**Background**

A university group that studies autonomous systems wants to test how a walking machine can follow a moving lamp. It needs a six-legged walking robot with two light-sensing eyes that can be steered separately. The group will build one, for its own experiments, and later move the eyes to other machines.

**Goals**

- Walk without a tether at 35 mm/s or more on a flat, hard floor, lifting each foot at least 20 mm in a step.
- Stand still for ten minutes at a time while the eyes track, without the leg drives overheating.
- Run for half an hour at an average of 18 W, from a 6 V supply on board.
- Turn each eye at least 40° to either side and 25° up and down. The lamp is carried above eye height.
- Read the light in at least six directions per eye, over 60° or more.
- Let each eye, with its steering, come off as a unit with hand tools.
- Stop all motion from one switch while the computer keeps running.

**Constraints**

- Quantity: one a year.
- Standing on six feet, it fits a start pad 400 mm square and a cabinet 250 mm high, wherever its feet and eyes point.
- Mass: 1.8 kg at most.
- A middle foot may land alone on its side. It must take 16 N upward.
- The battery is charged in place from the laboratory's 12 V, 1 A adapters, which have a 5.5 x 2.1 mm plug, centre positive.
- Use is indoors and dry.
- Materials and bought parts: 1,500 euros at most, without labour.
- The maker is a small precision machine shop. For one robot it will make no moulds or dies, and one technician assembles and repairs it.

# The design

**What one foot has to carry**

I start with the middle foot. When three feet carry the robot, the middle one stands alone on its side and takes half the weight. I estimate 1.4 kg, so that is 1.4 × 9.81 / 2 = 6.9 N. The brief's landing load of 16 N is a little over twice that, and I size the leg for it.

The first choice is the number of axes. Three per leg would let a foot follow a straight line on the floor, but would take eighteen leg servos. Two per leg, swing and lift, take twelve. With four for the eyes that makes sixteen hobby servos, which suits the budget. The price is that planted feet scrub sideways, by up to about 18 mm in a stroke.

The foot stands 136 mm out from the swing axis. A swing of 15° each way gives a stroke of 2 × 136 × sin 15° = 70 mm. Each foot is down for 1.6 s of a 2.4 s cycle, so the robot walks at 44 mm/s. Longer legs would stride further but use up the start pad.

**Standing without effort**

The leg runs 138 mm from its lift pin to the foot, 48° below level, so the foot is 92 mm out from the pin. A servo directly on that pin would need 6.9 N × 0.092 m = 0.63 N m just to hold half the robot. A standard servo stalls at 0.54 N m and holds about a third of that, 0.18 N m, for long.

I therefore put a 14 mm horn on the servo and move the leg through a 56 mm link, pinned 35 mm down the leg. In the stance the horn is within 6° of dead centre. On a 16 N landing the link carries 16 × 92 / 32 = 46 N, but its line passes only 1 mm from the servo's shaft, so the servo feels 0.05 N m. Standing is almost free. Turning the horn 72° raises the foot 27 mm.

The cost comes with the foot raised. Holding half the weight at that height would take about 0.29 N m, which the servo can't keep up. The legs may be raised only when unloaded.

The leg is brass tube, 5 mm with a 0.7 mm wall. Under this upward load it bends most at the link: 16 N × cos 48° × 103 mm = 1.1 N m, or about 123 MPa on a section modulus of 9 mm³. Hard-drawn C260 yields at over 400 MPa, but soft tube at little over 100 MPa, so the order must name the temper. The link's screw hole lies in the front wall, near the neutral axis for this bending.

**Keeping the tipping load out of the servos**

A foot force of 16 N acts 139 mm from the swing axis and tips the hip with 2.2 N m. I don't want that on one servo shaft. Each swing servo stands in the deck with its output up, and a pin above it runs in a bridge, 28 mm above the servo's own bearing. The moment becomes two side forces of about 80 N. On the 5 mm pin in the bridge's eye that is some 3 MPa, against about 7 MPa allowed for dry acetal.

Two bearings and a servo only work if they line up. The servo has 0.3 mm of room all round in its window, and it is screwed fast only after the dowelled bridge has drawn it into line.

For torque, suppose that a middle foot slides fully sideways at a friction of 0.8: 6.9 × 0.8 × 0.139 = 0.77 N m. A standard servo would stall. I take low-profile servos of 0.8 N m, which only just cover this at 1.4 kg and leave 21.5 mm beneath them. Ordinary walking should ask about 0.18 N m of the 0.27 N m they can hold, which is still to be tested. A 3 mm drive pin, 7 mm off the axis, takes the torque into the leg: 114 N at stall.

The lift servo leans out by 30°, which carries the lift pin 44 mm from the swing axis. Its plastic flanges shouldn't carry the leg, so a 4 mm aluminium strut on one side and a 1.5 mm aluminium tie on the other join the blocks at its ends. They are 26 mm apart. The foot is 116 mm out from the strut, so they carry up to 16 × 116 / 26 = 71 N.

**A frame for one robot**

With no moulds or dies, every block is milled from acetal. Aluminium would weigh about twice as much and need bushes wherever a pin turns. Acetal can be reamed and used as the bearing. The deck is routed from 8 mm sheet. Pins and bushes are turned, flat metal pieces are laser-cut, and rods are sawn from 4 mm aluminium bar.

Above the deck, two rails carry three sliding bars and end in the front bulkhead. A folded tray would have fewer pieces, but its holes would have to match the circuit board's. Sliding bars take their spacing from the board and are then clamped.

**Eyes that look up and come off**

A mini servo tilts each neck. The pan servo stands on its head: the neck holds its output, and its case turns with the eye. The case's flanges then carry the eye on three posts. Eight phototransistors stand in black tubes, 10° apart, on a fan tipped up by 25° toward the lamp. Even 100 g held 60 mm out asks only 0.06 N m of a 0.3 N m tilt servo.

**Supply and leads**

Five NiMH cells give 6 V and feed the servos directly. Two lithium cells would need a regulator for the full stall current, 6 × 1.3 + 8 × 0.9 + 2 × 0.6 = 16.2 A. The pack holds 6 × 1.6 = 9.6 Wh, or 32 minutes at 18 W. It charges at 0.34 A for six hours, well within the adapter's 1 A. The stop switch cuts the servo supply only, and the logic has its own feed.

Leg leads run in two flat bundles. Eye and neck leads go through slit conduits, which can be opened without unplugging anything.

**Assembly and service**

The legs are built on the bench and set on their hubs. Then come the bridges, the upper frame, the boards and the heads. The battery slides in from the rear, and the upright closes it in. A leg comes off upward, but only after the upper frame, the keel rod and its bridge, so that is the slow repair.

**Check against the brief**

- Speed: 44 mm/s by geometry; slip is to be tested.
- Foot lift: met, 27 mm.
- Standing: met by torque for the lift servos, about 0.02 N m under half the weight against 0.18 N m. The swing servos hold whatever sideways scrub is left in the feet, so their heat is to be tested.
- Running time: 32 minutes from the nominal capacity. The margin is thin, and at 3 A the cells give less than that, so a larger pack is needed unless a test shows the half hour.
- Eye travel: met, 45° each way in pan and 30° in tilt.
- Light readings: met, eight over 70°.
- Eye removal: met. Two mount screws, four plugs and one cut tie free a whole head.
- Stop switch: wired to cut all sixteen drives, but its MOSFET on the power board isn't in the model yet. Whether a tilted eye sinks once its servo is dead is to be tested; if it does, the neck needs a brake.
- Size: met, about 335 mm wide, 340 mm long with an eye tipped fully forward, and 206 mm high.
- Mass: to be weighed. I estimate 1.4 kg, but the pieces added one by one come nearer 1.6 kg. At that mass a foot sliding fully sideways would take 0.87 N m and stall its swing servo, so stronger ones must be fitted.
- Landing load: the link, the bridge's eye and a hard-drawn tube have margin on paper. The hip's stress and the rating of the servo's own bearing are still to be worked out; the whole leg is to be tested at 16 N.
- Charging: the 5.5 x 2.1 mm socket fits and 0.34 A is within 1 A, but the charging circuit has still to be laid out.
- Dry indoor use: met; nothing is sealed.
- Cost: not costed; the parts list must be priced against 1,500 euros. Hobby servos, two-axis legs and stock bar and sheet serve it.
- No moulds or dies: met.

Some weak spots stay open. The battery's supply leads hang to about 4 mm above the floor, so the belly can't cross what the feet can; they must be clipped higher. Neighbouring legs share their room, and only the controller keeps them apart. At its forward limit a front leg's servo passes the rail by little more than 1 mm. The controller's swing limits must be proved before the robot walks. If a foot is trapped just as it starts to lift, the horn near dead centre can push harder than the link's buckling load of about 270 N, so the controller must not stall it there. A stall gives over 500 N, so the link must also be made stiffer.

design.py (build123d, millimetres) builds the pieces and their assembly, and ends with product, the parts list, where each made piece names the folder of its shop programs. Its other words: bodies: what moves as one, the first standing still; joins: how the copies of a body hold; joints: a tree, each at 0 in the pose drawn; loops: pins that close a linkage; cables: drawn only; order: each copy with the way it comes from, and how far; show: about six seconds of the product at work; yearly: how many are made in a year; spec: the ratings, loads, sizes and flows of such a product; drives: what moves each axis; balances: it walks, flies, swims or balances. Part 1 of 3:

FILE: design.py
"""Six-legged walking research robot with two pan-and-tilt eyes. +x is its right, +y its front."""
from collections import namedtuple
from math import acos, asin, atan2, cos, degrees, dist, hypot, radians, sin, tan

from build123d import *


UP = (Align.CENTER, Align.CENTER, Align.MIN)
DOWN = (Align.CENTER, Align.CENTER, Align.MAX)
CLEAR = {2: 2.2, 2.5: 2.7, 3: 3.4}  # clearance holes
PITCHES = {2: 0.4, 2.5: 0.45, 3: 0.5}
PAN_HEADS = {2: (4, 1.6), 2.5: (5, 2.1), 3: (5.6, 2.4)}  # ISO 7045

# Servos. Depths count down from the horn's face; "nose" is the case's end beyond the shaft.
Servo = namedtuple("Servo", "length width nose shoulder flange_top flange_under depth flange_length hole_pitch hole_rows screw grommet")
STANDARD = Servo(40, 20, 10, 10.5, 15, 17.5, 43.5, 54, 48, (-5, 5), 3, 2.5)  # standard servo face: holes 48 x 10
LOW = STANDARD._replace(depth=32)  # low-profile servo with the standard face
MINI = Servo(29, 13, 7, 9.5, 13, 15, 35, 42, 36, (0,), 2.5, 0.8)  # mini servo face: holes 36 apart
SERVO_CORNER, SERVO_GAP, CAP_DEPTH, BOSS_DEPTH, BOSS_D = 2, 0.3, 8, 7, 12
FLANGE_RIB, CASE_SCREW_WELL, CASE_SCREW_HEAD = (1.5, 6, 2.5), (3.2, 1), (2.8, 0.8)  # a rib between each pair of flange holes, and four case screws
LEAD_EXIT, GROMMET_W, GROMMET_H = 3.5, 3.6, 3  # a servo's lead leaves its nose so far above the bottom
SPLINE_D, SPLINE_ROOT, SPLINE_TEETH, SPLINE_DEPTH, JOURNAL_D, JOURNAL_L = 5.9, 5.4, 24, 3.5, 7, 8  # 24-tooth servo spline
HORN_D, HORN_T, HORN_HUB_D, HORN_H, HORN_RECESS, HORN_SCREW_R, HORN_ACCESS_D = 21, 2, 9, 6.7, 2.4, 7.5, 6
SWING_HUB_D, SWING_HUB_T, SWING_SCREW_R = 20, 3.5, 7  # aluminium servo hub: four M3 on a circle of 14
SWING_HUB_BORE, DRIVE_PIN, DRIVE_SLOT = 8, (3, 6), (0.4, 1)  # its centring bore, H8; an ISO 2342 screw in a third hole, whose plain shank drives the leg

# Deck with the six swing servos, low between the legs
SWING_X, LEG_PITCH = 24, 62
DECK_TOP, DECK_T, DECK_HALF, DECK_REAR, DECK_CORNER = 36, 8, 38, -82, 4
LEAD_SLOT, LEAD_SLOT_Y = (20, 9), -12  # the servo plugs pass through
WINDOW_GAP, LEAD_NOTCH = 0.3, (4, 6.5)  # a servo floats in its window until the bridge has lined it up; the notch lets its lead pass
DECK_RELIEF_W, DECK_RELIEFS = 18, ((-54, -20), (8, 17), (71, 99))  # lighten the deck between the bridges, from y to y
SWING_Z = DECK_TOP + LOW.flange_under
STATIONS = (LEG_PITCH, 0, -LEG_PITCH)

# Frame: pale bars clamped on bright rods
ROD_D, ROD_HOLE, ROD_CHAMFER, LEAD_IN = 4, 4.1, 0.4, 0.3
ROD_SOCKET, ROD_SEAT = 7, 0.27  # a rod stops in a blind hole, its chamfer in the drill's cone
RAIL_X, RAIL_Z, RAIL_REAR = 24.5, 83, -108
KEEL_Z, KEEL_REAR = 40, -120
STUD_Z, STUD_REAR = 79, -112
BAR_T, BAR_HALF, BAR_TOP, BAR_UNDER, BAR_CHAMFER = 10, 31, 91, 76, 4
BAR_Y = (-90, -40, 10, 107)  # rear bulkhead, two cross bars, front bulkhead
CRADLE_HALF, CRADLE_Z, CRADLE_R = 15, 83, 2.5  # for the battery
SPINE_HALF, ARCH_HALF, ARCH_TOP, ARCH_R, POST_OUT, POST_SCREW_X = 5, 16.5, 71, 3, 27.5, 22  # the front bulkhead's three posts
UPRIGHT_W, UPRIGHT_T, UPRIGHT_Z = 10, 12, (32, 91)
BRIDGE_FOOT, BRIDGE_POST, BRIDGE_ARM_Z, BRIDGE_TOP, BRIDGE_R, BRIDGE_SCREW_X = (13, 47.5), 6, (70, 75.5), 82.6, 2.5, 9.5
DOWEL, DOWEL_X, DOWEL_HOLE = (2, 8), 5, 4.8  # ISO 2338
SWING_PIN_D, SWING_PIN_SHANK, SWING_PIN_BORE, SWING_PIN_L = 4.96, 5.04, 5, 22
SPIGOT_D, SPIGOT_L, SPIGOT_HOLLOW = SWING_HUB_BORE - 0.03, 2, (6, 1.4)  # the pin's foot centres in the hub, round the shaft screw's head
TAP_DEPTH = 9
RAIL_L, KEEL_L = (BAR_Y[3] - BAR_T / 2 + ROD_SOCKET - rear for rear in (RAIL_REAR, KEEL_REAR))  # both end in the front bulkhead
STUD_L = STATIONS[2] - BAR_T / 2 + ROD_SOCKET - STUD_REAR  # it ends in the rear bridge

# Leg. In its plane r runs outward from the swing axis and z up; a runs to the rear.
LEAN = 30  # the lift servo leans outward; u runs up along it from its shaft, v across it
HUB_R, HUB_Z, HUB_A = 27.5, 68, 20.5
TIE_T, TIE_V, TIE_ARM, TIE_HOLE = 1.5, (-9, 14), 7, 3.1  # under the lift servo's flanges
SEAT_A = HUB_A - STANDARD.flange_under - TIE_T
STRUT_V, STRUT_A, STRUT_U, STRUT_L = -14, -2.25, -18.5, 57
JACK_L = 8  # a jack screw is run in until it touches the strut's top end
ROOT_HALF, ROOT_PAD, ROOT_V, ROOT_U, ROOT_STEP_V, ROOT_SET_U, ROOT_R = 10.5, 13, (-18, 9), -17.5, -9.6, -14.5, 5  # swing block, its inner side
ROOT_HEEL, ROOT_SHOULDER, ROOT_HOLE = 5.5, 4.3, 3.2
HIP_A, HIP_V, HIP_TOP, HIP_STEP, HIP_R, HIP_BEVEL, HIP_SET_U = (-6, 19), (-22, 13), 47, (-12, 37.6), 8, (4.5, 7.5), 35.5
PIVOT_V, PIVOT_U, PIVOT_BORE = -5, 42, 4
PIN_D, PIN_NOSE, END_PLAY, SIDE_PLAY = 3.94, 1.5, 0.4, 0.2  # runs in the reamed bore
PIN_HEAD_D, PIN_CROWN, PIN_BEVEL, PIN_EYE = 8, 3.7, 1, 5.1  # the leg passes through the pin's head
LEG_SCREW_L, LEG_SCREW_TIP, DIMPLE_D = 4, 0.8, 1.5  # ISO 4027: its cone point locates and clocks the leg
E_CLIP, GROOVE_W = (3.2, 7, 0.6), 0.7  # DIN 6799 3.2 and its groove
WASHER = (4.3, 9, 0.8)
DISC_D, DISC_T, DISC_BORE = 16, 5, 8.1
TUBE_D, TUBE_WALL, TUBE_A, TUBE_ABOVE, LEG_L = 5, 0.7, 26, 14, 138
CAP_D, CAP_L, CAP_R, CAP_SOLE, CAP_BORE = 9.5, 17, 3, 4, 4.5
CRANK, CRANK_TIP_D, CRANK_T, CRANK_HOLE, ROCKER, LINK_L = 14, 6, 3, 1.3, 35, 56
LINK_W, LINK_T, LINK_EYE_D, LINK_BORE, LINK_R = 1.6, 1.5, 6, 3, 3
BUSH_D, BUSH_L, BUSH_FLANGE, BUSH_BORE, BUSH_LEAD_IN = LINK_BORE - 0.05, 2.4, (5, 0.7), 2.1, 0.1  # the link's eyes run on turned bushes, each clamped by an M2 screw
SADDLE_D, SADDLE_WRAP = 6, 1.2  # the leg's bush sits astride the tube
LEG_PLUG_D, LEG_PLUG_L, LEG_PLUG_SLOT = 3.4, 10, 1  # inside the tube, tapped across for that bush's screw
LINK_A = (HUB_A + TUBE_A - TUBE_D / 2) / 2  # midway between horn and leg
SHOULDER_A = HIP_A[1] + WASHER[2]
DISC_A = SHOULDER_A + SIDE_PLAY
PIN_HEAD_L = TUBE_A + TUBE_D / 2 + PIN_CROWN - SHOULDER_A
PIN_GRIP = HIP_A[1] - HIP_A[0] + 2 * WASHER[2] + END_PLAY  # from the head to the clip
PIN_L = PIN_GRIP + GROOVE_W + PIN_NOSE

# name, side, station, swing forward as it stands, swing range
Leg = namedtuple("Leg", "name side y swing limits")
LEGS = [
    Leg("right front", 1, STATIONS[0], 35, (-10, 41)), Leg("right middle", 1, STATIONS[1], 28, (-10, 40)), Leg("right rear", 1, STATIONS[2], 6, (-20, 30)),
    Leg("left front", -1, STATIONS[0], 38, (-10, 41)), Leg("left middle", -1, STATIONS[1], 35, (-10, 40)), Leg("left rear", -1, STATIONS[2], 10, (-20, 30)),
]
LIFT_RANGE = (-5, 110)  # of the horn: the leg goes from 48 to 17 degrees below level

# Necks and eyes
TILT_X, NECK_Y, TILT_Z, PAN_X = 11.5, 122, 98, 39.5  # the tilt axis
MOUNT_T, MOUNT_Z, MOUNT_SCREW_Z = 7, (-44, 14), (-32, -39)
CHEEK_T, NECK_BLOCK_Z = 4, (23, 31)
MOUNT_X = TILT_X + MINI.flange_top - MOUNT_T / 2
MOUNT_BACK = NECK_Y - BAR_Y[3] - BAR_T / 2
EYE_POSTS = [(-5, 14), (5, 14), (-5, -34)]  # over the pan servo's flange holes
EYE_TIE_Z, EYE_TIE_TURN, RAIL_TIE_Y, EYE_LEAD_D = 28, -120, 86, 2.2  # an eye's two leads are tied to its rear post, and to the rail below
TRAY_HALF, TRAY_Y, TRAY_T, TRAY_R, EYE_SPACER = 14.5, (-38, 18), 1, 3, (3.2, 5, 3)
EYE_BOARD_HALF, EYE_BOARD_Y, EYE_EAR = 12.5, (-38, 18), (18.5, -24)
TRIMMER, TRIMMER_Y = (19, 4.8, 6.4), -14
EYE_SOCKET, EYE_SOCKET_X, EYE_SOCKET_Y, EYE_PLUG = (8.4, 8, 5), (4.2, 13.8), -34, (6.6, 8, 3.4)
FOOT_HALF, FOOT_Y, FOOT_FLANGE, FOOT_H, FAN_TILT = 11.5, (3, 10, 18), 3, 7, 25
FAN_T, FAN_CENTRE, FAN_R, FAN_HALF_ANGLE, FAN_SCREW, FAN_TAP = 2, -5, 23.5, 41, (8.5, 3.5), 5
SENSORS, SENSOR_STEP, SENSOR_D, SENSOR_L, SENSOR_FLANGE, SENSOR_LEAD = 8, 10, 3.1, 4.8, (4, 1), (0.5, 5)  # the T-1 package at its largest, one in each tube
SNOOT_D, SNOOT_WALL, SNOOT_FROM, SNOOT_L = 4, 0.4, FAN_R + SENSOR_FLANGE[1], 11.5
RIBBON_SOCKET, RIBBON_PLUG, RIBBON_FLOOR, RIBBON_Y, FAN_RIBBON_Y = (12.7, 5.4, 5), (10.4, 6, 3.4), 1.5, -4, 9.6  # 2 x 5 box header, 1.27 pitch
Head = namedtuple("Head", "name side pan tilt")
HEADS = [Head("right", 1, -18, 9), Head("left", -1, 5, 2)]
PAN_RANGE, TILT_RANGE = 45, 30  # each way

# Battery, switches and the stack of boards
BATTERY, BATTERY_Y, BATTERY_PLAY = (29, 86, 17.5), -51.5, 0.5  # under the boards, on the rear bulkhead and a cross bar
FOAM, FOAM_Y = (20, 36, 5), -58  # squeezed to 3.5 between power board and battery
PACK_SOCKET, PACK_PLUG, PACK_SOCKET_Y, PACK_LUG = (10.2, 13, 5.2), (8.6, 16, 3.6), 26, (8, 2)  # under the deck
PANEL_T, PANEL_SCREW_X, PANEL_HALF, PANEL_X, PANEL_Y, SWITCH_X, SWITCH_Y = 1.5, 7, 12, (-22, 12), (20, 38), (-16.5, -6), 30
STOP_HALF, STOP_H, STOP_R, STOP_Y = 5, 13, 1.5, BATTERY_Y + BATTERY[1] / 2 + BATTERY_PLAY  # the panel's lip
CHARGE_X, CHARGE_HOLE = 5, 8.2  # 5.5 x 2.1 barrel socket
PANEL_SOCKET, PANEL_PLUG, PANEL_SOCKET_AT, PANEL_WAYS, SMALL_PITCH = (14.4, 8, 5), (12.6, 8, 3.4), (6, 10), 6, 2
SWITCH_HOLE, SWITCH_THROW, LEVER_Z, LEVER_D, LEVER_L, LEVER_CAP = 6.2, 12, 4, 2.8, 7.5, (4.6, 17, 2.5)
PCB_T, PCB_HOLE, PCB_HALF, PCB_R, STACK_X, HEX_AF, STUD_THREAD = 1.6, 3.2, 22.5, 1.5, 18.5, 5.5, 6
STANDOFFS = (13, 13, 22)
POWER_Z = BAR_TOP + STANDOFFS[0]
MAIN_Z = POWER_Z + PCB_T + STANDOFFS[1]
TOP_Z = MAIN_Z + PCB_T + STANDOFFS[2]
POWER_Y, MAIN_Y, TOP_Y, MAIN_REAR_HOLE = (-94, 14), (-83, -22), (-58, -22), -79
PIN_PITCH, PIN_W, PLUG_GRIP = 2.54, 0.64, 0.04  # 0.1 inch headers
TERMINAL, TERMINAL_Y, TERMINAL_PITCH, TERMINAL_WAYS = (26, 8, 10), -89.5, 5, 5
SERVO_HEADER, SERVO_HEADER_AT, HEADER_FLOOR = (17.2, 10, 5.5), (11.5, -66), 2.5
SERVO_PLUG, PLUG_KEY, PLUG_PLAY, PIN_H = (2.5, 7.8, 14), (0.7, 0.5), 0.1, 5.5  # Futaba J plug with its rib; a JR plug fits as well
NECK_SOCKET, NECK_SOCKET_FLOOR, NECK_SOCKET_Z, CABLE_TIE = (4, 10, 18), 8, 55, (2.5, 1)  # four extension leads end at the front bulkhead
LINK_PINS, LINK_SOCKET_H, LINK_MATE, POWER_LINK_Y, HEAD_LINK_Y = 8, 8.5, 6, -27, -54  # board-to-board plugs
LOOM_PINS, LOOM_Y = 8, -39  # three pins to each lead
LEAD_D, LEAD_PITCH, BUNDLE_W, BUNDLE_TIE_AT, BUNDLE_WAY = 1.9, 2, 12.5, (27, -22, 144), (1, 4, -2)  # a side's six leg leads lie flat, and are tied before they part

# Conduits. The trunk starts level in its clip, in front of the head board's plug; the neck's rises from its clip on the front bulkhead.
TRUNK_D, TRUNK_RIB, TRUNK_POST, TRUNK_POST_AT, TRUNK_TURN, TRUNK_END = 20, 3.4, STANDOFFS[2], (1, -2), 15, (-32, 62, 97)
LOOP_D, LOOP_RIB, LOOP_CLIP_Z, LOOP_TOP, LOOP_R, LOOP_TAIL = 13, 3, 77, 130, 27.5, 16
CLIP_W, CLIP_WALL, CLIP_FOOT, CLIP_SEAT, CONDUIT_SLIT = 8, 1.4, 5, 2, 0.4


def leaning(v, u):
    """(r, z) of a point that is given across and along the lift servo."""
    c, s = cos(radians(LEAN)), sin(radians(LEAN))
    return HUB_R + u * s + v * c, HUB_Z + u * c - v * s


def toward(point, length, angle):
    return point[0] + length * cos(radians(angle)), point[1] + length * sin(radians(angle))


def heading(a, b):
    return degrees(atan2(b[1] - a[1], b[0] - a[0]))


# The stance: the cap's rounded edge touches the floor, and the horn stands just short of dead centre,
# where the link carries the body with next to no torque on the servo.
HUB, PIVOT = (HUB_R, HUB_Z), leaning(PIVOT_V, PIVOT_U)
SLOPE = degrees(asin((PIVOT[1] - CAP_R) / hypot(LEG_L, CAP_D / 2 - CAP_R)) - atan2(CAP_D / 2 - CAP_R, LEG_L))
LEG_EYE = toward(PIVOT, ROCKER, -SLOPE)
CRANK_ANGLE = heading(HUB, LEG_EYE) - degrees(acos((CRANK**2 + dist(HUB, LEG_EYE) ** 2 - LINK_L**2) / (2 * CRANK * dist(HUB, LEG_EYE))))
CRANK_EYE = toward(HUB, CRANK, CRANK_ANGLE)


def flange_holes(servo):
    middle = servo.length / 2 - servo.nose
    return [(x, middle + end * servo.hole_pitch / 2) for end in (-1, 1) for x in servo.hole_rows]


def both(x, *rest):
    return [(x, *rest), (-x, *rest)]


def row(count, pitch):
    return [(k - (count - 1) / 2) * pitch for k in range(count)]


# ---------------------------------------------------------------- holes in the milled pieces
# A bore starts at a point of a face and runs along a direction; tapped ones stand at their major diameter.
Bore = namedtuple("Bore", "at along d depth kind through lead_in", defaults=["drill", False, LEAD_IN])


def bore_cutters(bores):
    """The room of each hole, with the drill's point and, on rod and pin seats, a lead-in."""
    cutters = []
    for bore in bores:
        r = bore.d / 2
        mouth = [(r + bore.lead_in, 0), (r, bore.lead_in)] if bore.kind in ("seat", "ream") else [(r, 0)]
        core = r - PITCHES[bore.d] / 2 if bore.kind == "tap" else r
        run_out = [(core, bore.depth), (core, bore.depth + 1.5)] if bore.kind == "tap" else []
        tip = (run_out[-1][1] if run_out else bore.depth) + core / tan(radians(59))
        outline = Wire.make_polygon([(x, 0, z) for x, z in [(0, 0), *mouth, (r, bore.depth), *run_out, (0, tip)]])
        cutters.append(Plane(bore.at, z_dir=bore.along) * Solid.revolve(Face(outline), 360, Axis.Z))
    return cutters


def rod_seat(x, z, blind=False):
    """A rod comes in from the rear; a bar lies with its thickness along z and its top toward +y."""
    return Bore((x, z, BAR_T / 2), (0, 0, -1), ROD_HOLE, ROD_SOCKET - ROD_SEAT if blind else BAR_T, "seat")


def bar_bores(front=False):
    """Rail seats, their set screws and the board posts."""
    bores = [rod_seat(*at, blind=front) for at in both(RAIL_X, RAIL_Z)]
    bores += [Bore(at, (0, -1, 0), 3, BAR_TOP - RAIL_Z - 0.8, "tap") for at in both(RAIL_X, BAR_TOP, 0)]
    return bores + [Bore(at, (0, -1, 0), 3, STUD_THREAD + 1.5, "tap") for at in both(STACK_X, BAR_TOP, 0) if not front]


KEEL_SCREW_BORE = Bore((0, DECK_TOP, 0), (0, 1, 0), CLEAR[3], KEEL_Z - DECK_TOP)  # a set screw in the deck reaches the keel rod through it
CROSS_BAR_BORES = bar_bores() + [Bore(at, (0, -1, 0), 3, CRADLE_Z - BAR_UNDER, "tap", True) for at in both(PANEL_SCREW_X, CRADLE_Z, 0)]
REAR_BORES = bar_bores() + [rod_seat(0, STUD_Z), Bore((0, ARCH_TOP, 0), (0, 1, 0), 3, STUD_Z - ARCH_TOP - 0.8, "tap")]
FRONT_BORES = bar_bores(front=True) + [
    rod_seat(0, KEEL_Z, blind=True), KEEL_SCREW_BORE, Bore((0, LOOP_CLIP_Z, BAR_T / 2), (0, 0, -1), 3, BAR_T, "tap"),
    *[Bore(at, (0, 1, 0), 3, TAP_DEPTH, "tap") for at in both(POST_SCREW_X, DECK_TOP, 0)],
    *[Bore(at, (0, 0, -1), 3, BAR_T, "tap") for z in MOUNT_SCREW_Z for at in both(MOUNT_X, TILT_Z + z, BAR_T / 2)]]
UPRIGHT_BORES = [Bore((0, z, UPRIGHT_T / 2), (0, 0, -1), ROD_HOLE, UPRIGHT_T, "seat") for z in (KEEL_Z, STUD_Z)] + [
    Bore((0, UPRIGHT_Z[1], 0), (0, -1, 0), 3, UPRIGHT_Z[1] - STUD_Z - 0.8, "tap"), Bore((0, UPRIGHT_Z[0], 0), (0, 1, 0), 3, KEEL_Z - UPRIGHT_Z[0] - 0.8, "tap")]
BRIDGE_BORES = [
    rod_seat(0, KEEL_Z), rod_seat(0, STUD_Z, blind=True), KEEL_SCREW_BORE,
    *[Bore(at, (0, 1, 0), SWING_PIN_BORE, BRIDGE_ARM_Z[1] - BRIDGE_ARM_Z[0] + 2, "ream", lead_in=0.5) for at in both(SWING_X, BRIDGE_ARM_Z[0], 0)],
    *[Bore(at, (0, 1, 0), DOWEL[0], DOWEL_HOLE, "ream") for at in both(DOWEL_X, DECK_TOP, 0)],
    *[Bore(at, (0, 1, 0), 3, BRIDGE_FOOT[1] - DECK_TOP, "tap", True) for at in both(BRIDGE_SCREW_X, DECK_TOP, 0)]]
SERVO_SCREW_AT = [(side * SWING_X + x, y + dy) for side in (1, -1) for y in STATIONS for x, dy in flange_holes(LOW)]
DECK_SCREW_AT = both(POST_SCREW_X, BAR_Y[3]) + [at for y in STATIONS for at in both(BRIDGE_SCREW_X, y)]
DOWEL_AT = [at for y in STATIONS for at in both(DOWEL_X, y)]
KEEL_SCREW_AT = [(0, y) for y in (BAR_Y[3], *STATIONS)]
PACK_SCREW_AT = (-(PACK_SOCKET[0] + PACK_LUG[0]) / 2, PACK_SOCKET_Y)
DECK_BORES = [
    *[Bore((*at, DECK_T), (0, 0, -1), 3, DECK_T, "tap", True) for at in (*SERVO_SCREW_AT, *KEEL_SCREW_AT, PACK_SCREW_AT)],
    *[Bore((*at, DECK_T), (0, 0, -1), CLEAR[3], DECK_T) for at in DECK_SCREW_AT],
    *[Bore((*at, DECK_T), (0, 0, -1), DOWEL[0], DOWEL_HOLE, "ream") for at in DOWEL_AT]]
ROOT_TOP_U, HIP_UNDER_U = -STANDARD.nose - SERVO_GAP, STANDARD.length - STANDARD.nose + SERVO_GAP
ROOT_BORES = [Bore((*leaning(v, u), SEAT_A), (0, 0, -1), 3, SEAT_A + ROOT_HALF, "tap") for v, u in flange_holes(STANDARD)[:2]] + [
    Bore((*leaning(STRUT_V, ROOT_TOP_U), STRUT_A), (-sin(radians(LEAN)), -cos(radians(LEAN)), 0), ROD_HOLE, ROOT_TOP_U - STRUT_U - ROD_SEAT, "seat"),
    Bore((*leaning(STRUT_V, ROOT_SET_U), ROOT_HALF), (0, 0, -1), 3, ROOT_HALF - STRUT_A - 0.8, "tap"),
    Bore((0, SWING_Z, 0), (0, 1, 0), SWING_PIN_BORE, ROOT_PAD + 2, "ream", lead_in=(SPIGOT_D - SWING_PIN_BORE) / 2 + 0.1),
    Bore((SWING_SCREW_R, SWING_Z, 0), (0, 1, 0), DRIVE_PIN[0], DRIVE_PIN[1] - SWING_HUB_T + 0.5, "ream"),
    *[Bore((0, SWING_Z, a), (0, 1, 0), ROOT_HOLE, ROOT_PAD + 1) for a in row(2, 2 * SWING_SCREW_R)]]
HIP_BORES = [Bore((v, u, SEAT_A), (0, 0, -1), 3, SEAT_A - HIP_A[0], "tap") for v, u in flange_holes(STANDARD)[2:]] + [
    Bore((PIVOT_V, PIVOT_U, HIP_A[1]), (0, 0, -1), PIVOT_BORE, HIP_A[1] - HIP_A[0], "ream"),
    Bore((STRUT_V, HIP_UNDER_U, STRUT_A), (0, 1, 0), ROD_HOLE, STRUT_U + STRUT_L + 0.5 - HIP_UNDER_U, "seat"),
    Bore((STRUT_V, HIP_TOP, STRUT_A), (0, -1, 0), 3, JACK_L, "tap", True),
    Bore((HIP_V[0], HIP_SET_U, STRUT_A), (1, 0, 0), 3, STRUT_V - HIP_V[0] - 0.8, "tap")]
LEG_BORES = [Bore((0, 0, TUBE_D / 2), (0, 0, -1), DIMPLE_D, 2 * TUBE_WALL), Bore((ROCKER, 0, -TUBE_D / 2), (0, 0, 1), BUSH_BORE, 2 * TUBE_WALL)]
LEG_PLUG_BORES = [Bore((LEG_PLUG_D / 2, 0, LEG_PLUG_L / 2), (-1, 0, 0), 2, LEG_PLUG_D, "tap", True)]
PIN_BORES = [Bore((-PIN_HEAD_D / 2, 0, TUBE_A - SHOULDER_A + (PIN_EYE - TUBE_D) / 2), (1, 0, 0), PIN_EYE, PIN_HEAD_D + 1, "seat"),
             Bore((0, 0, PIN_HEAD_L), (0, 0, -1), 3, PIN_CROWN + 0.5, "tap", True)]
LINK_BORES = [Bore((x, 0, LINK_T), (0, 0, -1), LINK_BORE, LINK_T + 2, "ream", lead_in=0.1) for x in (0, LINK_L)]
MOUNT_BORES = [Bore((0, -y, MOUNT_T / 2), (0, 0, -1), MINI.screw, MOUNT_T, "tap") for _, y in flange_holes(MINI)] + [
    Bore((MINI.width / 2, z, 0), (-1, 0, 0), CLEAR[3], MINI.width / 2 + MOUNT_BACK) for z in MOUNT_SCREW_Z]
PAN_OFFSET = PAN_X - TILT_X
NECK_BORES = [Bore((0, 0, 0), (0, 0, -1), HORN_ACCESS_D, CHEEK_T), *[Bore(at, (0, 0, -1), 2, CHEEK_T, "tap", True) for at in both(HORN_SCREW_R, 0, 0)],
              Bore((0, NECK_BLOCK_Z[1], PAN_OFFSET), (0, -1, 0), HORN_ACCESS_D, NECK_BLOCK_Z[1] - NECK_BLOCK_Z[0]),
              *[Bore(at, (0, -1, 0), 2, NECK_BLOCK_Z[1] - NECK_BLOCK_Z[0], "tap", True) for at in both(HORN_SCREW_R, NECK_BLOCK_Z[1], PAN_OFFSET)]]
FOOT_BORES = [Bore((*at, FOOT_FLANGE), (0, 0, -1), CLEAR[3], FOOT_FLANGE) for at in EYE_POSTS[:2]] + [
    Bore(at, (0, sin(radians(FAN_TILT)), -cos(radians(FAN_TILT))), 2, FAN_TAP, "tap") for at in both(FAN_SCREW[0], *toward((FOOT_Y[0], FOOT_H), FAN_SCREW[1], FAN_TILT))]


def corners_at(sketch, points):
    return [v for v in sketch.vertices() if any(dist((v.X, v.Y), p) < 1e-3 for p in points)]


# ---------------------------------------------------------------- frame
def make_deck():
    """Carries the swing servos in two rows, outputs up"""
    front = BAR_Y[3] + BAR_T / 2
    half = [(DECK_HALF - DECK_CORNER, DECK_REAR), (DECK_HALF, DECK_REAR + 2 * DECK_CORNER), (DECK_HALF, front - 2 * BAR_T), (POST_OUT, front)]
    with BuildPart() as part:
        with BuildSketch() as plan:
            Polygon(*half, *[(-x, y) for x, y in reversed(half)], align=None)
            fillet(plan.vertices(), DECK_CORNER - 1)
            with Locations([(side * SWING_X, y) for side in (1, -1) for y in STATIONS]):
                with Locations((0, LOW.length / 2 - LOW.nose)):
                    RectangleRounded(LOW.width + 2 * WINDOW_GAP, LOW.length + 2 * WINDOW_GAP, SERVO_CORNER, mode=Mode.SUBTRACT)
                with Locations((0, -LOW.nose)):
                    SlotOverall(2 * LEAD_NOTCH[1], LEAD_NOTCH[0], rotation=90, mode=Mode.SUBTRACT)
            with Locations([(0, y + LEAD_SLOT_Y) for y in STATIONS]):
                SlotOverall(*LEAD_SLOT, mode=Mode.SUBTRACT)
            for start, end in DECK_RELIEFS:
                with Locations((0, (start + end) / 2)):
                    RectangleRounded(DECK_RELIEF_W, end - start, DECK_CORNER, mode=Mode.SUBTRACT)
        extrude(amount=DECK_T)
        add(bore_cutters(DECK_BORES), mode=Mode.SUBTRACT)
    return part.part


def bar(lower_half, bores, inner_corners=()):
    """Two raised ears for the rails, and the battery's cradle between them."""
    half = [*lower_half, (BAR_HALF, BAR_UNDER + BAR_CHAMFER), (BAR_HALF, BAR_TOP), (CRADLE_HALF, BAR_TOP), (CRADLE_HALF, CRADLE_Z)]
    with BuildPart() as part:
        with BuildSketch() as face:
            Polygon(*half, *[(-x, y) for x, y in reversed(half)], align=None)
            fillet(corners_at(face, both(CRADLE_HALF, CRADLE_Z)), CRADLE_R)
            fillet(corners_at(face, both(BAR_HALF, BAR_TOP)), 1)
            for corner in inner_corners:
                fillet(corners_at(face, both(*corner)), ARCH_R)
        extrude(amount=BAR_T / 2, both=True)
        add(bore_cutters(bores), mode=Mode.SUBTRACT)
    return part.part


def make_cross_bar():
    return bar([(BAR_HALF - BAR_CHAMFER, BAR_UNDER)], CROSS_BAR_BORES)


def make_rear_bulkhead():
    """The head of the T at the rear. It rests on the stud, which the upright and the rear bridge carry."""
    return bar([(UPRIGHT_W / 2, ARCH_TOP), (BAR_HALF - BAR_CHAMFER, BAR_UNDER)], REAR_BORES)


def make_front_bulkhead():
    """Ends both rails and the keel rod, stands on the deck and is tapped for the necks"""
    inner = [(SPINE_HALF, ARCH_TOP), (ARCH_HALF, ARCH_TOP), (POST_OUT, BAR_UNDER)]
    return bar([(SPINE_HALF, DECK_TOP), *inner[:2], (ARCH_HALF, DECK_TOP), (POST_OUT, DECK_TOP), inner[2]], FRONT_BORES, inner)


def make_upright():
    with BuildPart() as part:
        with BuildSketch():
            with Locations((0, sum(UPRIGHT_Z) / 2)):
                RectangleRounded(UPRIGHT_W, UPRIGHT_Z[1] - UPRIGHT_Z[0], 1)
        extrude(amount=UPRIGHT_T / 2, both=True)
        add(bore_cutters(UPRIGHT_BORES), mode=Mode.SUBTRACT)
    return part.part


def make_bridge():
    """Dowelled to the deck between two swing servos and clamped on the keel rod. Its reamed eyes are the swing axes' upper bearings.
    All three are alike: the rear one's crest takes the stud, and the front cross bar butts on the middle one's"""
    (foot, shoulder), (under, top), tip = BRIDGE_FOOT, BRIDGE_ARM_Z, SWING_X + BAR_T / 2
    half = [(foot, DECK_TOP), (foot, shoulder), (BRIDGE_POST, shoulder), (BRIDGE_POST, under), (tip, under), (tip, top), (SPINE_HALF, top), (SPINE_HALF, BRIDGE_TOP)]
    with BuildPart() as part:
        with BuildSketch() as face:
            Polygon(*half, *[(-x, y) for x, y in reversed(half)], align=None)
            fillet(corners_at(face, both(BRIDGE_POST, shoulder) + both(BRIDGE_POST, under) + both(SPINE_HALF, top) + both(SPINE_HALF, BRIDGE_TOP)), BRIDGE_R)
        extrude(amount=BAR_T / 2, both=True)
        add(bore_cutters(BRIDGE_BORES), mode=Mode.SUBTRACT)
    return part.part


def rod(length):
    with BuildPart() as part:
        Cylinder(ROD_D / 2, length, align=UP)
        chamfer(part.edges().filter_by(GeomType.CIRCLE), ROD_CHAMFER)
    return part.part


def make_rail():
    return rod(RAIL_L)


def make_keel_rod():
    return rod(KEEL_L)


def make_stud():
    return rod(STUD_L)


def make_strut():
    return rod(STRUT_L)


STOP_BEND_Y = STOP_Y + PANEL_T + STOP_R


def panel_plan(tongue_end):
    """The switch panel from above, its tongue running back to tongue_end."""
    rear = BAR_Y[2] - BAR_T / 2
    with BuildSketch() as plan:
        Polygon((-STOP_HALF, tongue_end), (STOP_HALF, tongue_end), (STOP_HALF, rear), (PANEL_X[1], rear), (PANEL_X[1], PANEL_Y[1]), (PANEL_X[0], PANEL_Y[1]),
                (PANEL_X[0], PANEL_Y[0]), (-PANEL_HALF, PANEL_Y[0]), (-PANEL_HALF, rear), (-STOP_HALF, rear), align=None)
        fillet([v for v in plan.vertices() if v.Y > STOP_BEND_Y + 1], 2)
        with Locations(both(PANEL_SCREW_X, BAR_Y[2])):
            Circle(CLEAR[3] / 2, mode=Mode.SUBTRACT)
        with Locations([(x, SWITCH_Y) for x in SWITCH_X]):
            Circle(SWITCH_HOLE / 2, mode=Mode.SUBTRACT)
        with Locations((CHARGE_X, SWITCH_Y)):
            Circle(CHARGE_HOLE / 2, mode=Mode.SUBTRACT)
    return plan.sketch


def make_switch_panel():
    """Lies in the front cross bar's cradle; its lip is the battery's front stop"""
    plan, inside = panel_plan(STOP_BEND_Y), STOP_Y + PANEL_T
    with BuildPart() as part:
        extrude(plan, amount=PANEL_T, dir=(0, 0, 1))
        with BuildSketch(Plane.YZ) as lip:
            Polygon((STOP_BEND_Y + 1, 0), (STOP_BEND_Y + 1, PANEL_T), (inside, PANEL_T), (inside, STOP_H), (STOP_Y, STOP_H), (STOP_Y, 0), align=None)
            fillet(corners_at(lip, [(inside, PANEL_T)]), STOP_R)
            fillet(corners_at(lip, [(STOP_Y, 0)]), STOP_R + PANEL_T)
        extrude(amount=STOP_HALF, both=True)
    return part.part


# ---------------------------------------------------------------- leg
def make_right_swing_block():
    """Sits on the swing hub, centred by the swing pin and clocked by the drive pin, and holds the hip tie, the lift servo's lower flange and the strut. Drawn in (r, z, a)."""
    r, z = leaning(0, ROOT_U)
    under, shoulder = (r + (z - SWING_Z) / tan(radians(LEAN)), SWING_Z), (ROOT_SHOULDER, SWING_Z + ROOT_PAD)
    inner = [leaning(ROOT_V[0], ROOT_TOP_U), shoulder, (-ROOT_HEEL + 2, SWING_Z + ROOT_PAD), (-ROOT_HEEL, SWING_Z + ROOT_PAD - 2), (-ROOT_HEEL, SWING_Z)]
    with BuildPart() as part:
        with BuildSketch(Plane.XY.offset(-ROOT_HALF)) as side:
            Polygon(*inner, under, leaning(ROOT_V[1], ROOT_U), leaning(ROOT_V[1], ROOT_TOP_U), align=None)
            fillet(corners_at(side, [under, shoulder]), ROOT_R)
        extrude(amount=2 * ROOT_HALF)
        with BuildSketch(Plane.XY.offset(SEAT_A)):
            Polygon(leaning(ROOT_STEP_V, 0), leaning(ROOT_STEP_V, -30), leaning(20, -30), leaning(20, 0), align=None)
        extrude(amount=ROOT_HALF, mode=Mode.SUBTRACT)
        add(bore_cutters(ROOT_BORES), mode=Mode.SUBTRACT)
    return part.part


def make_left_swing_block():
    right = make_right_swing_block()
    with BuildPart() as part:
        mirror(right, about=Plane.YZ)
    return part.part


def make_right_hip_block():
    """Caps the lift servo and the strut, and is the lift pin's bearing. Drawn in (v, u, a)."""
    outer_top = (HIP_V[1], HIP_TOP)
    with BuildPart() as part:
        with BuildSketch(Plane.XY.offset(HIP_A[0])) as side:
            Polygon((HIP_V[0], HIP_UNDER_U), (HIP_V[1], HIP_UNDER_U), outer_top, (HIP_V[0] + HIP_BEVEL[0], HIP_TOP), (HIP_V[0], HIP_TOP - HIP_BEVEL[1]), align=None)
            fillet(corners_at(side, [outer_top]), HIP_R)
        extrude(amount=SEAT_A - HIP_A[0])
        with BuildSketch(Plane.XY.offset(SEAT_A)) as boss:
            Polygon(HIP_STEP, (HIP_V[1], HIP_STEP[1]), outer_top, (HIP_STEP[0], HIP_TOP), align=None)
            fillet(corners_at(boss, [outer_top]), HIP_R)
        extrude(amount=HIP_A[1] - SEAT_A)
        add(bore_cutters(HIP_BORES), mode=Mode.SUBTRACT)
    return part.part


def make_left_hip_block():
    right = make_right_hip_block()
    with BuildPart() as part:
        mirror(right, about=Plane.YZ)
    return part.part


def make_hip_tie():
    """Joins swing block and hip block round the lift servo's outer side. With the strut on the inner side it carries the leg's moment,
    so that the servo's flanges don't. Drawn in (v, u)"""
    (inner, outer), side = TIE_V, STANDARD.width / 2 + SERVO_GAP
    low, high, throat = ROOT_TOP_U - TIE_ARM, HIP_UNDER_U + TIE_ARM, [(side, HIP_UNDER_U), (side, ROOT_TOP_U)]
    with BuildPart() as part:
        with BuildSketch() as plate:
            Polygon((inner, low), (outer, low), (outer, high), (inner, high), (inner, HIP_UNDER_U), *throat, (inner, ROOT_TOP_U), align=None)
            fillet(plate.vertices(), SERVO_CORNER)
            with Locations(flange_holes(STANDARD)):
                Circle(TIE_HOLE / 2, mode=Mode.SUBTRACT)
        extrude(amount=TIE_T)
    return part.part


def make_swing_pin():
    """The swing axis's upper journal. Its shank is pressed into the swing block from below, up to the cone, and its spigot centres both in the hub.
    The origin is the hub's face"""
    r, shank, spigot = SWING_PIN_D / 2, SWING_PIN_SHANK / 2, SPIGOT_D / 2
    with BuildPart() as part:
        with BuildSketch(Plane.XZ):
            Polygon((0, -SPIGOT_L), (spigot - LEAD_IN, -SPIGOT_L), (spigot, LEAD_IN - SPIGOT_L), (spigot, 0), (shank, spigot - shank), (shank, ROOT_PAD),
                    (r, ROOT_PAD + LEAD_IN), (r, SWING_PIN_L - LEAD_IN), (r - LEAD_IN, SWING_PIN_L), (0, SWING_PIN_L), align=None)
        revolve(axis=Axis.Z)
        add(bore_cutters([Bore((0, 0, -SPIGOT_L), (0, 0, 1), *SPIGOT_HOLLOW)]), mode=Mode.SUBTRACT)
    return part.part


def make_lift_pin():
    """The origin is the head's thrust face."""
    with BuildPart() as part:
        Cylinder(PIN_D / 2, PIN_L, align=DOWN)
        chamfer(part.edges().sort_by(Axis.Z)[0], LEAD_IN)
        Cylinder(PIN_HEAD_D / 2, PIN_HEAD_L, align=UP)
        chamfer(part.edges().sort_by(Axis.Z)[-1], PIN_BEVEL)
        with BuildSketch(Plane.XY.offset(-PIN_GRIP)):
            Circle(PIN_D)
            Circle(E_CLIP[0] / 2, mode=Mode.SUBTRACT)
        extrude(amount=-GROOVE_W, mode=Mode.SUBTRACT)
        add(bore_cutters(PIN_BORES), mode=Mode.SUBTRACT)
    return part.part


def make_leg_disc():
    """Sits on the pin's head, shut in between the thrust washer and the tube in its saddle."""
    with BuildPart() as part:
        Cylinder(DISC_D / 2, DISC_T, align=UP)
        chamfer(part.edges().filter_by(GeomType.CIRCLE), LEAD_IN)
        Cylinder(DISC_BORE / 2, DISC_T, align=UP, mode=Mode.SUBTRACT)
        with Locations((0, 0, TUBE_A - DISC_A)):
            Cylinder(TUBE_D / 2, 2 * DISC_D, rotation=(0, 90, 0), mode=Mode.SUBTRACT)
    return part.part


TUBE_END = LEG_L + CAP_R - CAP_SOLE


def make_leg_tube():
    with BuildPart() as part:
        with BuildSketch(Plane.YZ.offset(-TUBE_ABOVE)):
            Circle(TUBE_D / 2)
            Circle(TUBE_D / 2 - TUBE_WALL, mode=Mode.SUBTRACT)
        extrude(amount=TUBE_ABOVE + TUBE_END)
        add(bore_cutters(LEG_BORES), mode=Mode.SUBTRACT)
    return part.part


def make_leg_plug():
    """A cross dowel: the link's screw pinches one wall of the tube between it and the saddle bush, so the tube isn't squeezed across.
    The slot turns its thread to the hole"""
    with BuildPart() as part:
        Cylinder(LEG_PLUG_D / 2, LEG_PLUG_L, align=UP)
        chamfer(part.edges().filter_by(GeomType.CIRCLE), LEAD_IN)
        with Locations((0, 0, LEG_PLUG_L)):
            Box(2 * LEG_PLUG_D, LEG_PLUG_SLOT, LEG_PLUG_SLOT, align=DOWN, mode=Mode.SUBTRACT)
        add(bore_cutters(LEG_PLUG_BORES), mode=Mode.SUBTRACT)
    return part.part


def flanged_bush(flange_d, wrap=0):
    """The journal for one eye of the link. With wrap, its flange reaches so far down round the leg tube."""
    with BuildPart() as part:
        Cylinder(BUSH_D / 2, BUSH_L, align=UP)
        chamfer(part.edges().sort_by(Axis.Z)[-1], BUSH_LEAD_IN)
        with Locations((0, 0, BUSH_FLANGE[1])):
            Cylinder(flange_d / 2, BUSH_FLANGE[1] + wrap, align=DOWN)
        if wrap:
            with Locations((0, 0, -TUBE_D / 2)):
                Cylinder(TUBE_D / 2, 2 * flange_d, rotation=(0, 90, 0), mode=Mode.SUBTRACT)
        Cylinder(BUSH_BORE / 2, 3 * BUSH_L, mode=Mode.SUBTRACT)
    return part.part


def make_link_bush():
    return flanged_bush(BUSH_FLANGE[0])


def make_saddle_bush():
    return flanged_bush(SADDLE_D, SADDLE_WRAP)


def make_lift_link():
    """A straight stainless rod of square section with an eye at each end, loaded along its middle."""
    with BuildPart() as part:
        with BuildSketch() as plan:
            Rectangle(LINK_L, LINK_W, align=(Align.MIN, Align.CENTER))
            with Locations((0, 0), (LINK_L, 0)):
                Circle(LINK_EYE_D / 2)
            fillet([v for v in plan.vertices() if abs(abs(v.Y) - LINK_W / 2) < 1e-3], LINK_R)
        extrude(amount=LINK_T)
        add(bore_cutters(LINK_BORES), mode=Mode.SUBTRACT)
    return part.part


# ---------------------------------------------------------------- neck and eye
def make_neck_mount():
    """Holds the tilt servo's flanges in front of the bulkhead. Drawn in (forward, up) about the tilt axis"""
    front, back = MINI.width / 2, -MOUNT_BACK
    slot = [(-front - SERVO_GAP, MINI.nose - MINI.length - SERVO_GAP), (-front - SERVO_GAP, MINI.nose + SERVO_GAP)]
    with BuildPart() as part:
        with BuildSketch() as side:
            Polygon((back, MOUNT_Z[0]), (front, MOUNT_Z[0]), (front, slot[0][1]), *slot, (front, slot[1][1]), (front, MOUNT_Z[1]), (back, MOUNT_Z[1]), align=None)
            fillet(corners_at(side, slot), SERVO_CORNER + SERVO_GAP)
            fillet(corners_at(side, [(back, MOUNT_Z[1]), (front, MOUNT_Z[1])]), 3)
        extrude(amount=MOUNT_T / 2, both=True)
        add(bore_cutters(MOUNT_BORES), mode=Mode.SUBTRACT)
    return part.part


def make_neck_bracket():
    """A cheek on the tilt horn and a block under the pan horn; z runs outward along the tilt axis, y up."""
    with BuildPart() as part:
        with BuildSketch():
            Circle(HORN_D / 2)
            Rectangle(HORN_D, NECK_BLOCK_Z[1], align=(Align.CENTER, Align.MIN))
        extrude(amount=-CHEEK_T)
        with BuildSketch():
            with Locations((0, sum(NECK_BLOCK_Z) / 2)):
                Rectangle(HORN_D, NECK_BLOCK_Z[1] - NECK_BLOCK_Z[0])
        extrude(amount=PAN_OFFSET + HORN_D / 2)
        add(bore_cutters(NECK_BORES), mode=Mode.SUBTRACT)
    return part.part


def make_eye_tray():
    with BuildPart() as part:
        with BuildSketch():
            with Locations((0, sum(TRAY_Y) / 2)):
                RectangleRounded(2 * TRAY_HALF, TRAY_Y[1] - TRAY_Y[0], TRAY_R)
            with Locations(EYE_POSTS):
                Circle(CLEAR[3] / 2, mode=Mode.SUBTRACT)
        extrude(amount=TRAY_T)
    return part.part


FAN_SEAT = Location((0, FOOT_Y[0], FOOT_H), (FAN_TILT, 0, 0))
FOOT_CREST = FOOT_H + (FOOT_Y[1] - FOOT_Y[0]) * tan(radians(FAN_TILT))


def make_fan_foot():
    """Tips the fan upward."""
    with BuildPart() as part:
        with BuildSketch(Plane.YZ):
            Polygon((FOOT_Y[0], 0), (FOOT_Y[2], 0), (FOOT_Y[2], FOOT_FLANGE), (FOOT_Y[1], FOOT_FLANGE), (FOOT_Y[1], FOOT_CREST), (FOOT_Y[0], FOOT_H), align=None)
        extrude(amount=FOOT_HALF, both=True)
        add(bore_cutters(FOOT_BORES), mode=Mode.SUBTRACT)
    return part.part


def make_sensor_tube():
    """Narrows one phototransistor's view."""
    with BuildPart() as part:
        with BuildSketch():
            Circle(SNOOT_D / 2)
            Circle(SNOOT_D / 2 - SNOOT_WALL, mode=Mode.SUBTRACT)
        extrude(amount=SNOOT_L)
    return part.part


# ---------------------------------------------------------------- circuit boards
POWER_HOLES = [at for y in (*BAR_Y[:3], MAIN_REAR_HOLE) for at in both(STACK_X, y)]
MAIN_HOLES = [at for y in (BAR_Y[1], MAIN_REAR_HOLE) for at in both(STACK_X, y)]
TOP_HOLES = both(STACK_X, BAR_Y[1])
FAN_HOLES = both(*FAN_SCREW)


def stack_board(span, holes):
    with BuildPart() as part:
        with BuildSketch():
            with Locations((0, sum(span) / 2)):
                RectangleRounded(2 * PCB_HALF, span[1] - span[0], PCB_R)
            with Locations(holes):
                Circle(PCB_HOLE / 2, mode=Mode.SUBTRACT)
        extrude(amount=PCB_T)
    return part.part


def make_power_board():
    return stack_board(POWER_Y, [*POWER_HOLES, TRUNK_POST_AT])


def make_controller_board():
    return stack_board(MAIN_Y, MAIN_HOLES)


def make_head_board():
    return stack_board(TOP_Y, TOP_HOLES)


def make_eye_board():
    (rear, front), half = EYE_BOARD_Y, EYE_BOARD_HALF
    with BuildPart() as part:
        with BuildSketch() as plan:
            Polygon((-half, rear), (EYE_EAR[0], rear), EYE_EAR, (half, EYE_EAR[1]), (half, front), (-half, front), align=None)
            fillet(plan.vertices(), 1)
            with Locations(EYE_POSTS):
                Circle(PCB_HOLE / 2, mode=Mode.SUBTRACT)
        extrude(amount=PCB_T)
    return part.part


def make_fan_board():
    """The sensors' leads straddle its curved edge."""
    right, middle, left = (toward((0, FAN_CENTRE), FAN_R, 90 + k * FAN_HALF_ANGLE) for k in (-1, 0, 1))
    with BuildPart() as part:
        with BuildSketch():
            with BuildLine():
                Polyline(left, (-FOOT_HALF, 0), (FOOT_HALF, 0), right)
                ThreePointArc(right, middle, left)
            make_face()
            with Locations(FAN_HOLES):
                Circle(CLEAR[2] / 2, mode=Mode.SUBTRACT)
        extrude(amount=FAN_T)
    return part.part


# ---------------------------------------------------------------- bought: servos
def spline_section():
    with BuildSketch() as star:
        Polygon(*[toward((0, 0), (SPLINE_D, SPLINE_ROOT)[k % 2] / 2, k * 180 / SPLINE_TEETH) for k in range(2 * SPLINE_TEETH)], align=None)
    return star.sketch


def make_servo_case(servo):
    """Gear cap, middle case and bottom cover; the origin is the horn's face."""
    middle = servo.length / 2 - servo.nose
    with BuildPart() as part:
        with BuildSketch(Plane.XY.offset(-servo.depth)):
            with Locations((0, middle)):
                RectangleRounded(servo.width, servo.length, SERVO_CORNER)
        extrude(amount=servo.depth - servo.shoulder)
        chamfer(part.edges().group_by(Axis.Z)[0] + part.edges().group_by(Axis.Z)[-1], 0.8)
        for seam in (servo.depth - 5, servo.flange_under + 2):
            with BuildSketch(Plane.XY.offset(-seam)):
                with Locations((0, middle)):
                    Rectangle(servo.width + 1, servo.length + 1)
                    RectangleRounded(servo.width - 0.5, servo.length - 0.5, SERVO_CORNER, mode=Mode.SUBTRACT)
            extrude(amount=0.3, mode=Mode.SUBTRACT)
        with BuildSketch(Plane.XY.offset(-servo.flange_under)):
            with Locations((0, middle)):
                RectangleRounded(servo.width - 2, servo.flange_length, 1.5)
            with Locations(flange_holes(servo)):
                Circle(CLEAR[servo.screw] / 2, mode=Mode.SUBTRACT)
        extrude(amount=servo.flange_under - servo.flange_top)
        if len(servo.hole_rows) > 1:
            thickness, run, rise = FLANGE_RIB
            with BuildSketch(Plane.YZ):
                with Locations((middle, -servo.flange_top)):
                    Polygon(*both(servo.length / 2 + run, 0)[::-1], *both(servo.length / 2, rise), align=None)
            extrude(amount=thickness / 2, both=True)
        with BuildSketch(Plane.XY.offset(-servo.shoulder)):
            SlotCenterPoint((0, middle * 0.7), (0, 0), servo.width - 3)
        extrude(amount=servo.shoulder - CAP_DEPTH)
        with Locations((0, 0, -BOSS_DEPTH)):
            Cylinder(min(BOSS_D, servo.width - 3.5) / 2, CAP_DEPTH - BOSS_DEPTH, align=DOWN)
            Cylinder(JOURNAL_D / 2 + 0.03, JOURNAL_L, align=DOWN, mode=Mode.SUBTRACT)
        with Locations((0, -servo.nose, LEAD_EXIT - servo.depth)):
            Box(GROMMET_W, servo.grommet, GROMMET_H, align=(Align.CENTER, Align.MAX, Align.CENTER))
        with Locations((0, middle, -servo.depth)):
            with GridLocations(servo.width - 6, servo.length - 6, 2, 2):
                Cylinder(CASE_SCREW_WELL[0] / 2, CASE_SCREW_WELL[1], align=UP, mode=Mode.SUBTRACT)
        with Locations((0, middle, CASE_SCREW_WELL[1] - servo.depth)):
            with GridLocations(servo.width - 6, servo.length - 6, 2, 2):
                Cylinder(CASE_SCREW_HEAD[0] / 2, CASE_SCREW_HEAD[1], align=DOWN)
    return part.part

def make_servo_output():
    spline = spline_section()
    with BuildPart() as part:
        with Locations((0, 0, -BOSS_DEPTH)):
            Cylinder(JOURNAL_D / 2, JOURNAL_L, align=DOWN)
        extrude(Pos(0, 0, -BOSS_DEPTH) * spline, amount=BOSS_DEPTH - SPLINE_DEPTH)
        with Locations((0, 0, -SPLINE_DEPTH)):
            Cylinder(1.5, 6.5, align=DOWN, mode=Mode.SUBTRACT)
    return part.part


def horn(plate, thickness=HORN_T, recess_d=HORN_ACCESS_D):
    spline = spline_section()
    with BuildPart() as part:
        extrude(plate, amount=thickness, dir=(0, 0, -1))
        Cylinder(HORN_HUB_D / 2, HORN_H, align=DOWN)
        extrude(Pos(0, 0, -HORN_H) * spline, amount=HORN_H - SPLINE_DEPTH, mode=Mode.SUBTRACT)
        Cylinder(recess_d / 2, HORN_RECESS, align=DOWN, mode=Mode.SUBTRACT)
        Cylinder(PCB_HOLE / 2, HORN_H, align=DOWN, mode=Mode.SUBTRACT)
    return part.part


def make_round_horn():
    with BuildSketch() as plate:
        Circle(HORN_D / 2)
        with PolarLocations(HORN_SCREW_R, 4):
            Circle(CLEAR[2] / 2, mode=Mode.SUBTRACT)
    return horn(plate.sketch)


def make_swing_hub():
    with BuildSketch() as plate:
        Circle(SWING_HUB_D / 2)
        with PolarLocations(SWING_SCREW_R, 4):
            Circle(1.5, mode=Mode.SUBTRACT)
    return horn(plate.sketch, SWING_HUB_T, SWING_HUB_BORE)


def make_arm_horn():
    with BuildSketch() as plate:
        Polygon((0, -HORN_HUB_D / 2 + 1), (CRANK, -CRANK_TIP_D / 2), (CRANK, CRANK_TIP_D / 2), (0, HORN_HUB_D / 2 - 1), align=None)
        with Locations((CRANK, 0)):
            Circle(CRANK_TIP_D / 2)
            Circle(BUSH_BORE / 2, mode=Mode.SUBTRACT)
        with Locations([(CRANK - 3.5 * k, 0) for k in (1, 2)]):
            Circle(CRANK_HOLE / 2, mode=Mode.SUBTRACT)
    return horn(plate.sketch, CRANK_T)


# ---------------------------------------------------------------- bought: fasteners and fittings
def make_screw(d, length):
    head_d, head_h = PAN_HEADS[d]
    with BuildPart() as part:
        Cylinder(head_d / 2, head_h, align=UP)
        chamfer(part.edges().sort_by(Axis.Z)[-1], head_h / 2)
        Cylinder(d / 2, length, align=DOWN)
        chamfer(part.edges().sort_by(Axis.Z)[0], 0.12 * d)
        with Locations((0, 0, head_h)):
            for turn in (0, 90):
                Box(0.8 * d, 0.22 * d, head_h / 2, rotation=(0, 0, turn), align=DOWN, mode=Mode.SUBTRACT)
    return part.part


def make_set_screw(length, tip=2.28, d=3):
    with BuildPart() as part:
        Cylinder(d / 2, length, align=DOWN)
        chamfer(part.edges().sort_by(Axis.Z)[0], (d - tip) / 2)
        with BuildSketch():
            RegularPolygon(d / 4, 6, major_radius=False)
        extrude(amount=-0.4 * length, mode=Mode.SUBTRACT)
    return part.part


def make_cap_screw(length):
    with BuildPart() as part:
        Cylinder(2.75, 3, align=UP)
        chamfer(part.edges().sort_by(Axis.Z)[-1], 0.25)
        Cylinder(1.5, length, align=DOWN)
        chamfer(part.edges().sort_by(Axis.Z)[0], 0.36)
        with BuildSketch(Plane.XY.offset(3)):
            RegularPolygon(1.25, 6, major_radius=False)
        extrude(amount=-1.6, mode=Mode.SUBTRACT)
    return part.part


def make_e_clip():
    """Open toward +x."""
    groove, outside, thickness = E_CLIP
    with BuildPart() as part:
        with BuildSketch():
            Circle(outside / 2)
            Circle(groove / 2, mode=Mode.SUBTRACT)
            Rectangle(outside, 0.85 * groove, align=(Align.MIN, Align.CENTER), mode=Mode.SUBTRACT)
        extrude(amount=thickness)
    return part.part


def make_drive_pin():
    """A slotted headless screw; its origin is where the thread ends and the plain shank begins."""
    d, length = DRIVE_PIN
    with BuildPart() as part:
        with Locations((0, 0, -SWING_HUB_T)):
            Cylinder(d / 2, length, align=UP)
        chamfer(part.edges().filter_by(GeomType.CIRCLE), LEAD_IN)
        with Locations((0, 0, length - SWING_HUB_T)):
            Box(DRIVE_SLOT[0], 2 * d, DRIVE_SLOT[1], align=DOWN, mode=Mode.SUBTRACT)
    return part.part


def make_lock_nut():
    """M2, with a nylon insert."""
    with BuildPart() as part:
        with BuildSketch():
            RegularPolygon(2, 6, major_radius=False)
        extrude(amount=1.6)
        Cylinder(1.8, 2.2, align=UP)
        Cylinder(1, 2.2, align=UP, mode=Mode.SUBTRACT)
    return part.part


def make_dowel():
    with BuildPart() as part:
        Cylinder(DOWEL[0] / 2, DOWEL[1], align=UP)
        chamfer(part.edges().filter_by(GeomType.CIRCLE), 0.2)
    return part.part


def make_ring(bore, outside, height):
    with BuildPart() as part:
        Cylinder(outside / 2, height, align=UP)
        Cylinder(bore / 2, height, align=UP, mode=Mode.SUBTRACT)
    return part.part


def make_nut(d, across, height):
    with BuildPart() as part:
        with BuildSketch():
            RegularPolygon(across / 2, 6, major_radius=False)
            Circle(d / 2, mode=Mode.SUBTRACT)
        extrude(amount=height)
    return part.part


def make_standoff(length):
    with BuildPart() as part:
        with BuildSketch():
            RegularPolygon(HEX_AF / 2, 6, major_radius=False, rotation=30)
        extrude(amount=length)
        Cylinder(1.5, STUD_THREAD, align=DOWN)
        with Locations((0, 0, length)):
            Cylinder(1.5, STUD_THREAD + 1, align=DOWN, mode=Mode.SUBTRACT)
    return part.part


def make_foot_cap():
    """Its origin is the tube's end."""
    with BuildPart() as part:
        with Locations((0, 0, CAP_SOLE)):
            Cylinder(CAP_D / 2, CAP_L, align=DOWN)
        fillet(part.edges().sort_by(Axis.Z)[-1], CAP_R)
        fillet(part.edges().sort_by(Axis.Z)[0], 1)
        Cylinder(CAP_BORE / 2, CAP_L, align=DOWN, mode=Mode.SUBTRACT)
    return part.part


def make_conduit(path, d, rib):
    """Corrugated sleeve along a path, slit along the inside of its bend."""
    count = round(path.length / rib)
    waves = [((k + part) / count, d / 2 - dip) for k in range(count) for part, dip in ((0, 0), (0.45, 0), (0.72, 0.9))] + [(1, d / 2)]
    square, gap = (path % 0).cross(path % 0.5), degrees(CONDUIT_SLIT / d)

    def section(t, r):
        outer, inner = ([toward((0, 0), radius, angle) for angle in (gap - 90, 90, 270 - gap)] for radius in (r, r - 0.5))
        edges = [Edge.make_three_point_arc(*outer), Edge.make_line(outer[2], inner[2]), Edge.make_three_point_arc(*inner[::-1]), Edge.make_line(inner[0], outer[0])]
        return Plane(path @ t, x_dir=square, z_dir=path % t) * Wire(edges)

    with BuildPart() as part:
        add(Solid.make_loft([section(t, r) for t, r in waves], ruled=True))
    return part.part


def make_conduit_clip(d):
    """Snaps round a conduit that lies along y; the screw's head is sunk under it."""
    with BuildPart() as part:
        with BuildSketch(Plane.XZ):
            Rectangle(CLIP_W + 1, CLIP_FOOT + d / 2, align=(Align.CENTER, Align.MIN))
            with Locations((0, CLIP_FOOT + d / 2)):
                Circle(d / 2 + CLIP_WALL)
                Circle(d / 2, mode=Mode.SUBTRACT)
                Rectangle(0.8 * d, d, align=(Align.CENTER, Align.MIN), mode=Mode.SUBTRACT)
        extrude(amount=CLIP_W / 2, both=True)
        Cylinder(CLEAR[3] / 2, CLIP_FOOT, align=UP, mode=Mode.SUBTRACT)
        with Locations((0, 0, CLIP_SEAT)):
            Cylinder(3, CLIP_FOOT, align=UP, mode=Mode.SUBTRACT)
    return part.part


TRUNK_CLIP = Location((*TRUNK_POST_AT, POWER_Z + PCB_T + TRUNK_POST), (0, 0, TRUNK_TURN))
LOOP_CLIP = Location((0, BAR_Y[3] + BAR_T / 2, LOOP_CLIP_Z), (-90, 0, 0))


def trunk_path():
    start, bend = ((TRUNK_CLIP * Pos(0, y, CLIP_FOOT + TRUNK_D / 2)).position for y in row(2, CLIP_W + 2))
    with BuildLine() as path:
        Line(start, bend)
        TangentArc(bend, TRUNK_END, tangent=bend - start)
    return path.wire()


def loop_path():
    front = BAR_Y[3] + BAR_T / 2 + CLIP_FOOT + LOOP_D / 2
    with BuildLine(Plane.YZ) as path:
        Line((front, LOOP_CLIP_Z - CLIP_W / 2 - 1), (front, LOOP_TOP))
        CenterArc((front - LOOP_R, LOOP_TOP), LOOP_R, 0, 180)
        Line((front - 2 * LOOP_R, LOOP_TOP), (front - 2 * LOOP_R, LOOP_TOP - LOOP_TAIL))
    return path.wire()


TRUNK, LOOP = trunk_path(), loop_path()


# ---------------------------------------------------------------- bought: electrics
def make_battery():
    """Five 2/3 A cells side by side in a sleeve."""
    with BuildPart() as part:
        with BuildSketch(Plane.YZ):
            with Locations((0, BATTERY[2] / 2)):
                SlotOverall(BATTERY[1], BATTERY[2])
        extrude(amount=BATTERY[0] / 2, both=True)
        fillet(part.edges().group_by(Axis.X)[0] + part.edges().group_by(Axis.X)[-1], CRADLE_R)
    return part.part


def make_foam_pad():
    """Stuck under the power board, it holds the battery down in its cradles; the battery's round end leads in under it"""
    with BuildPart() as part:
        Box(*FOAM, align=DOWN)
    return part.part


def make_charge_socket():
    """Its origin is the panel's top face"""
    with BuildPart() as part:
        Cylinder(5, 2, align=UP)
        Cylinder(4, 8, align=DOWN)
        Cylinder(3.25, 13, align=DOWN)
        with BuildSketch(Plane.XY.offset(2)):
            Circle(2.9)
            Circle(1, mode=Mode.SUBTRACT)
        extrude(amount=-9.5, mode=Mode.SUBTRACT)
    return part.part


LEVER = Location((0, 0, LEVER_Z), (-SWITCH_THROW, 0, 0))
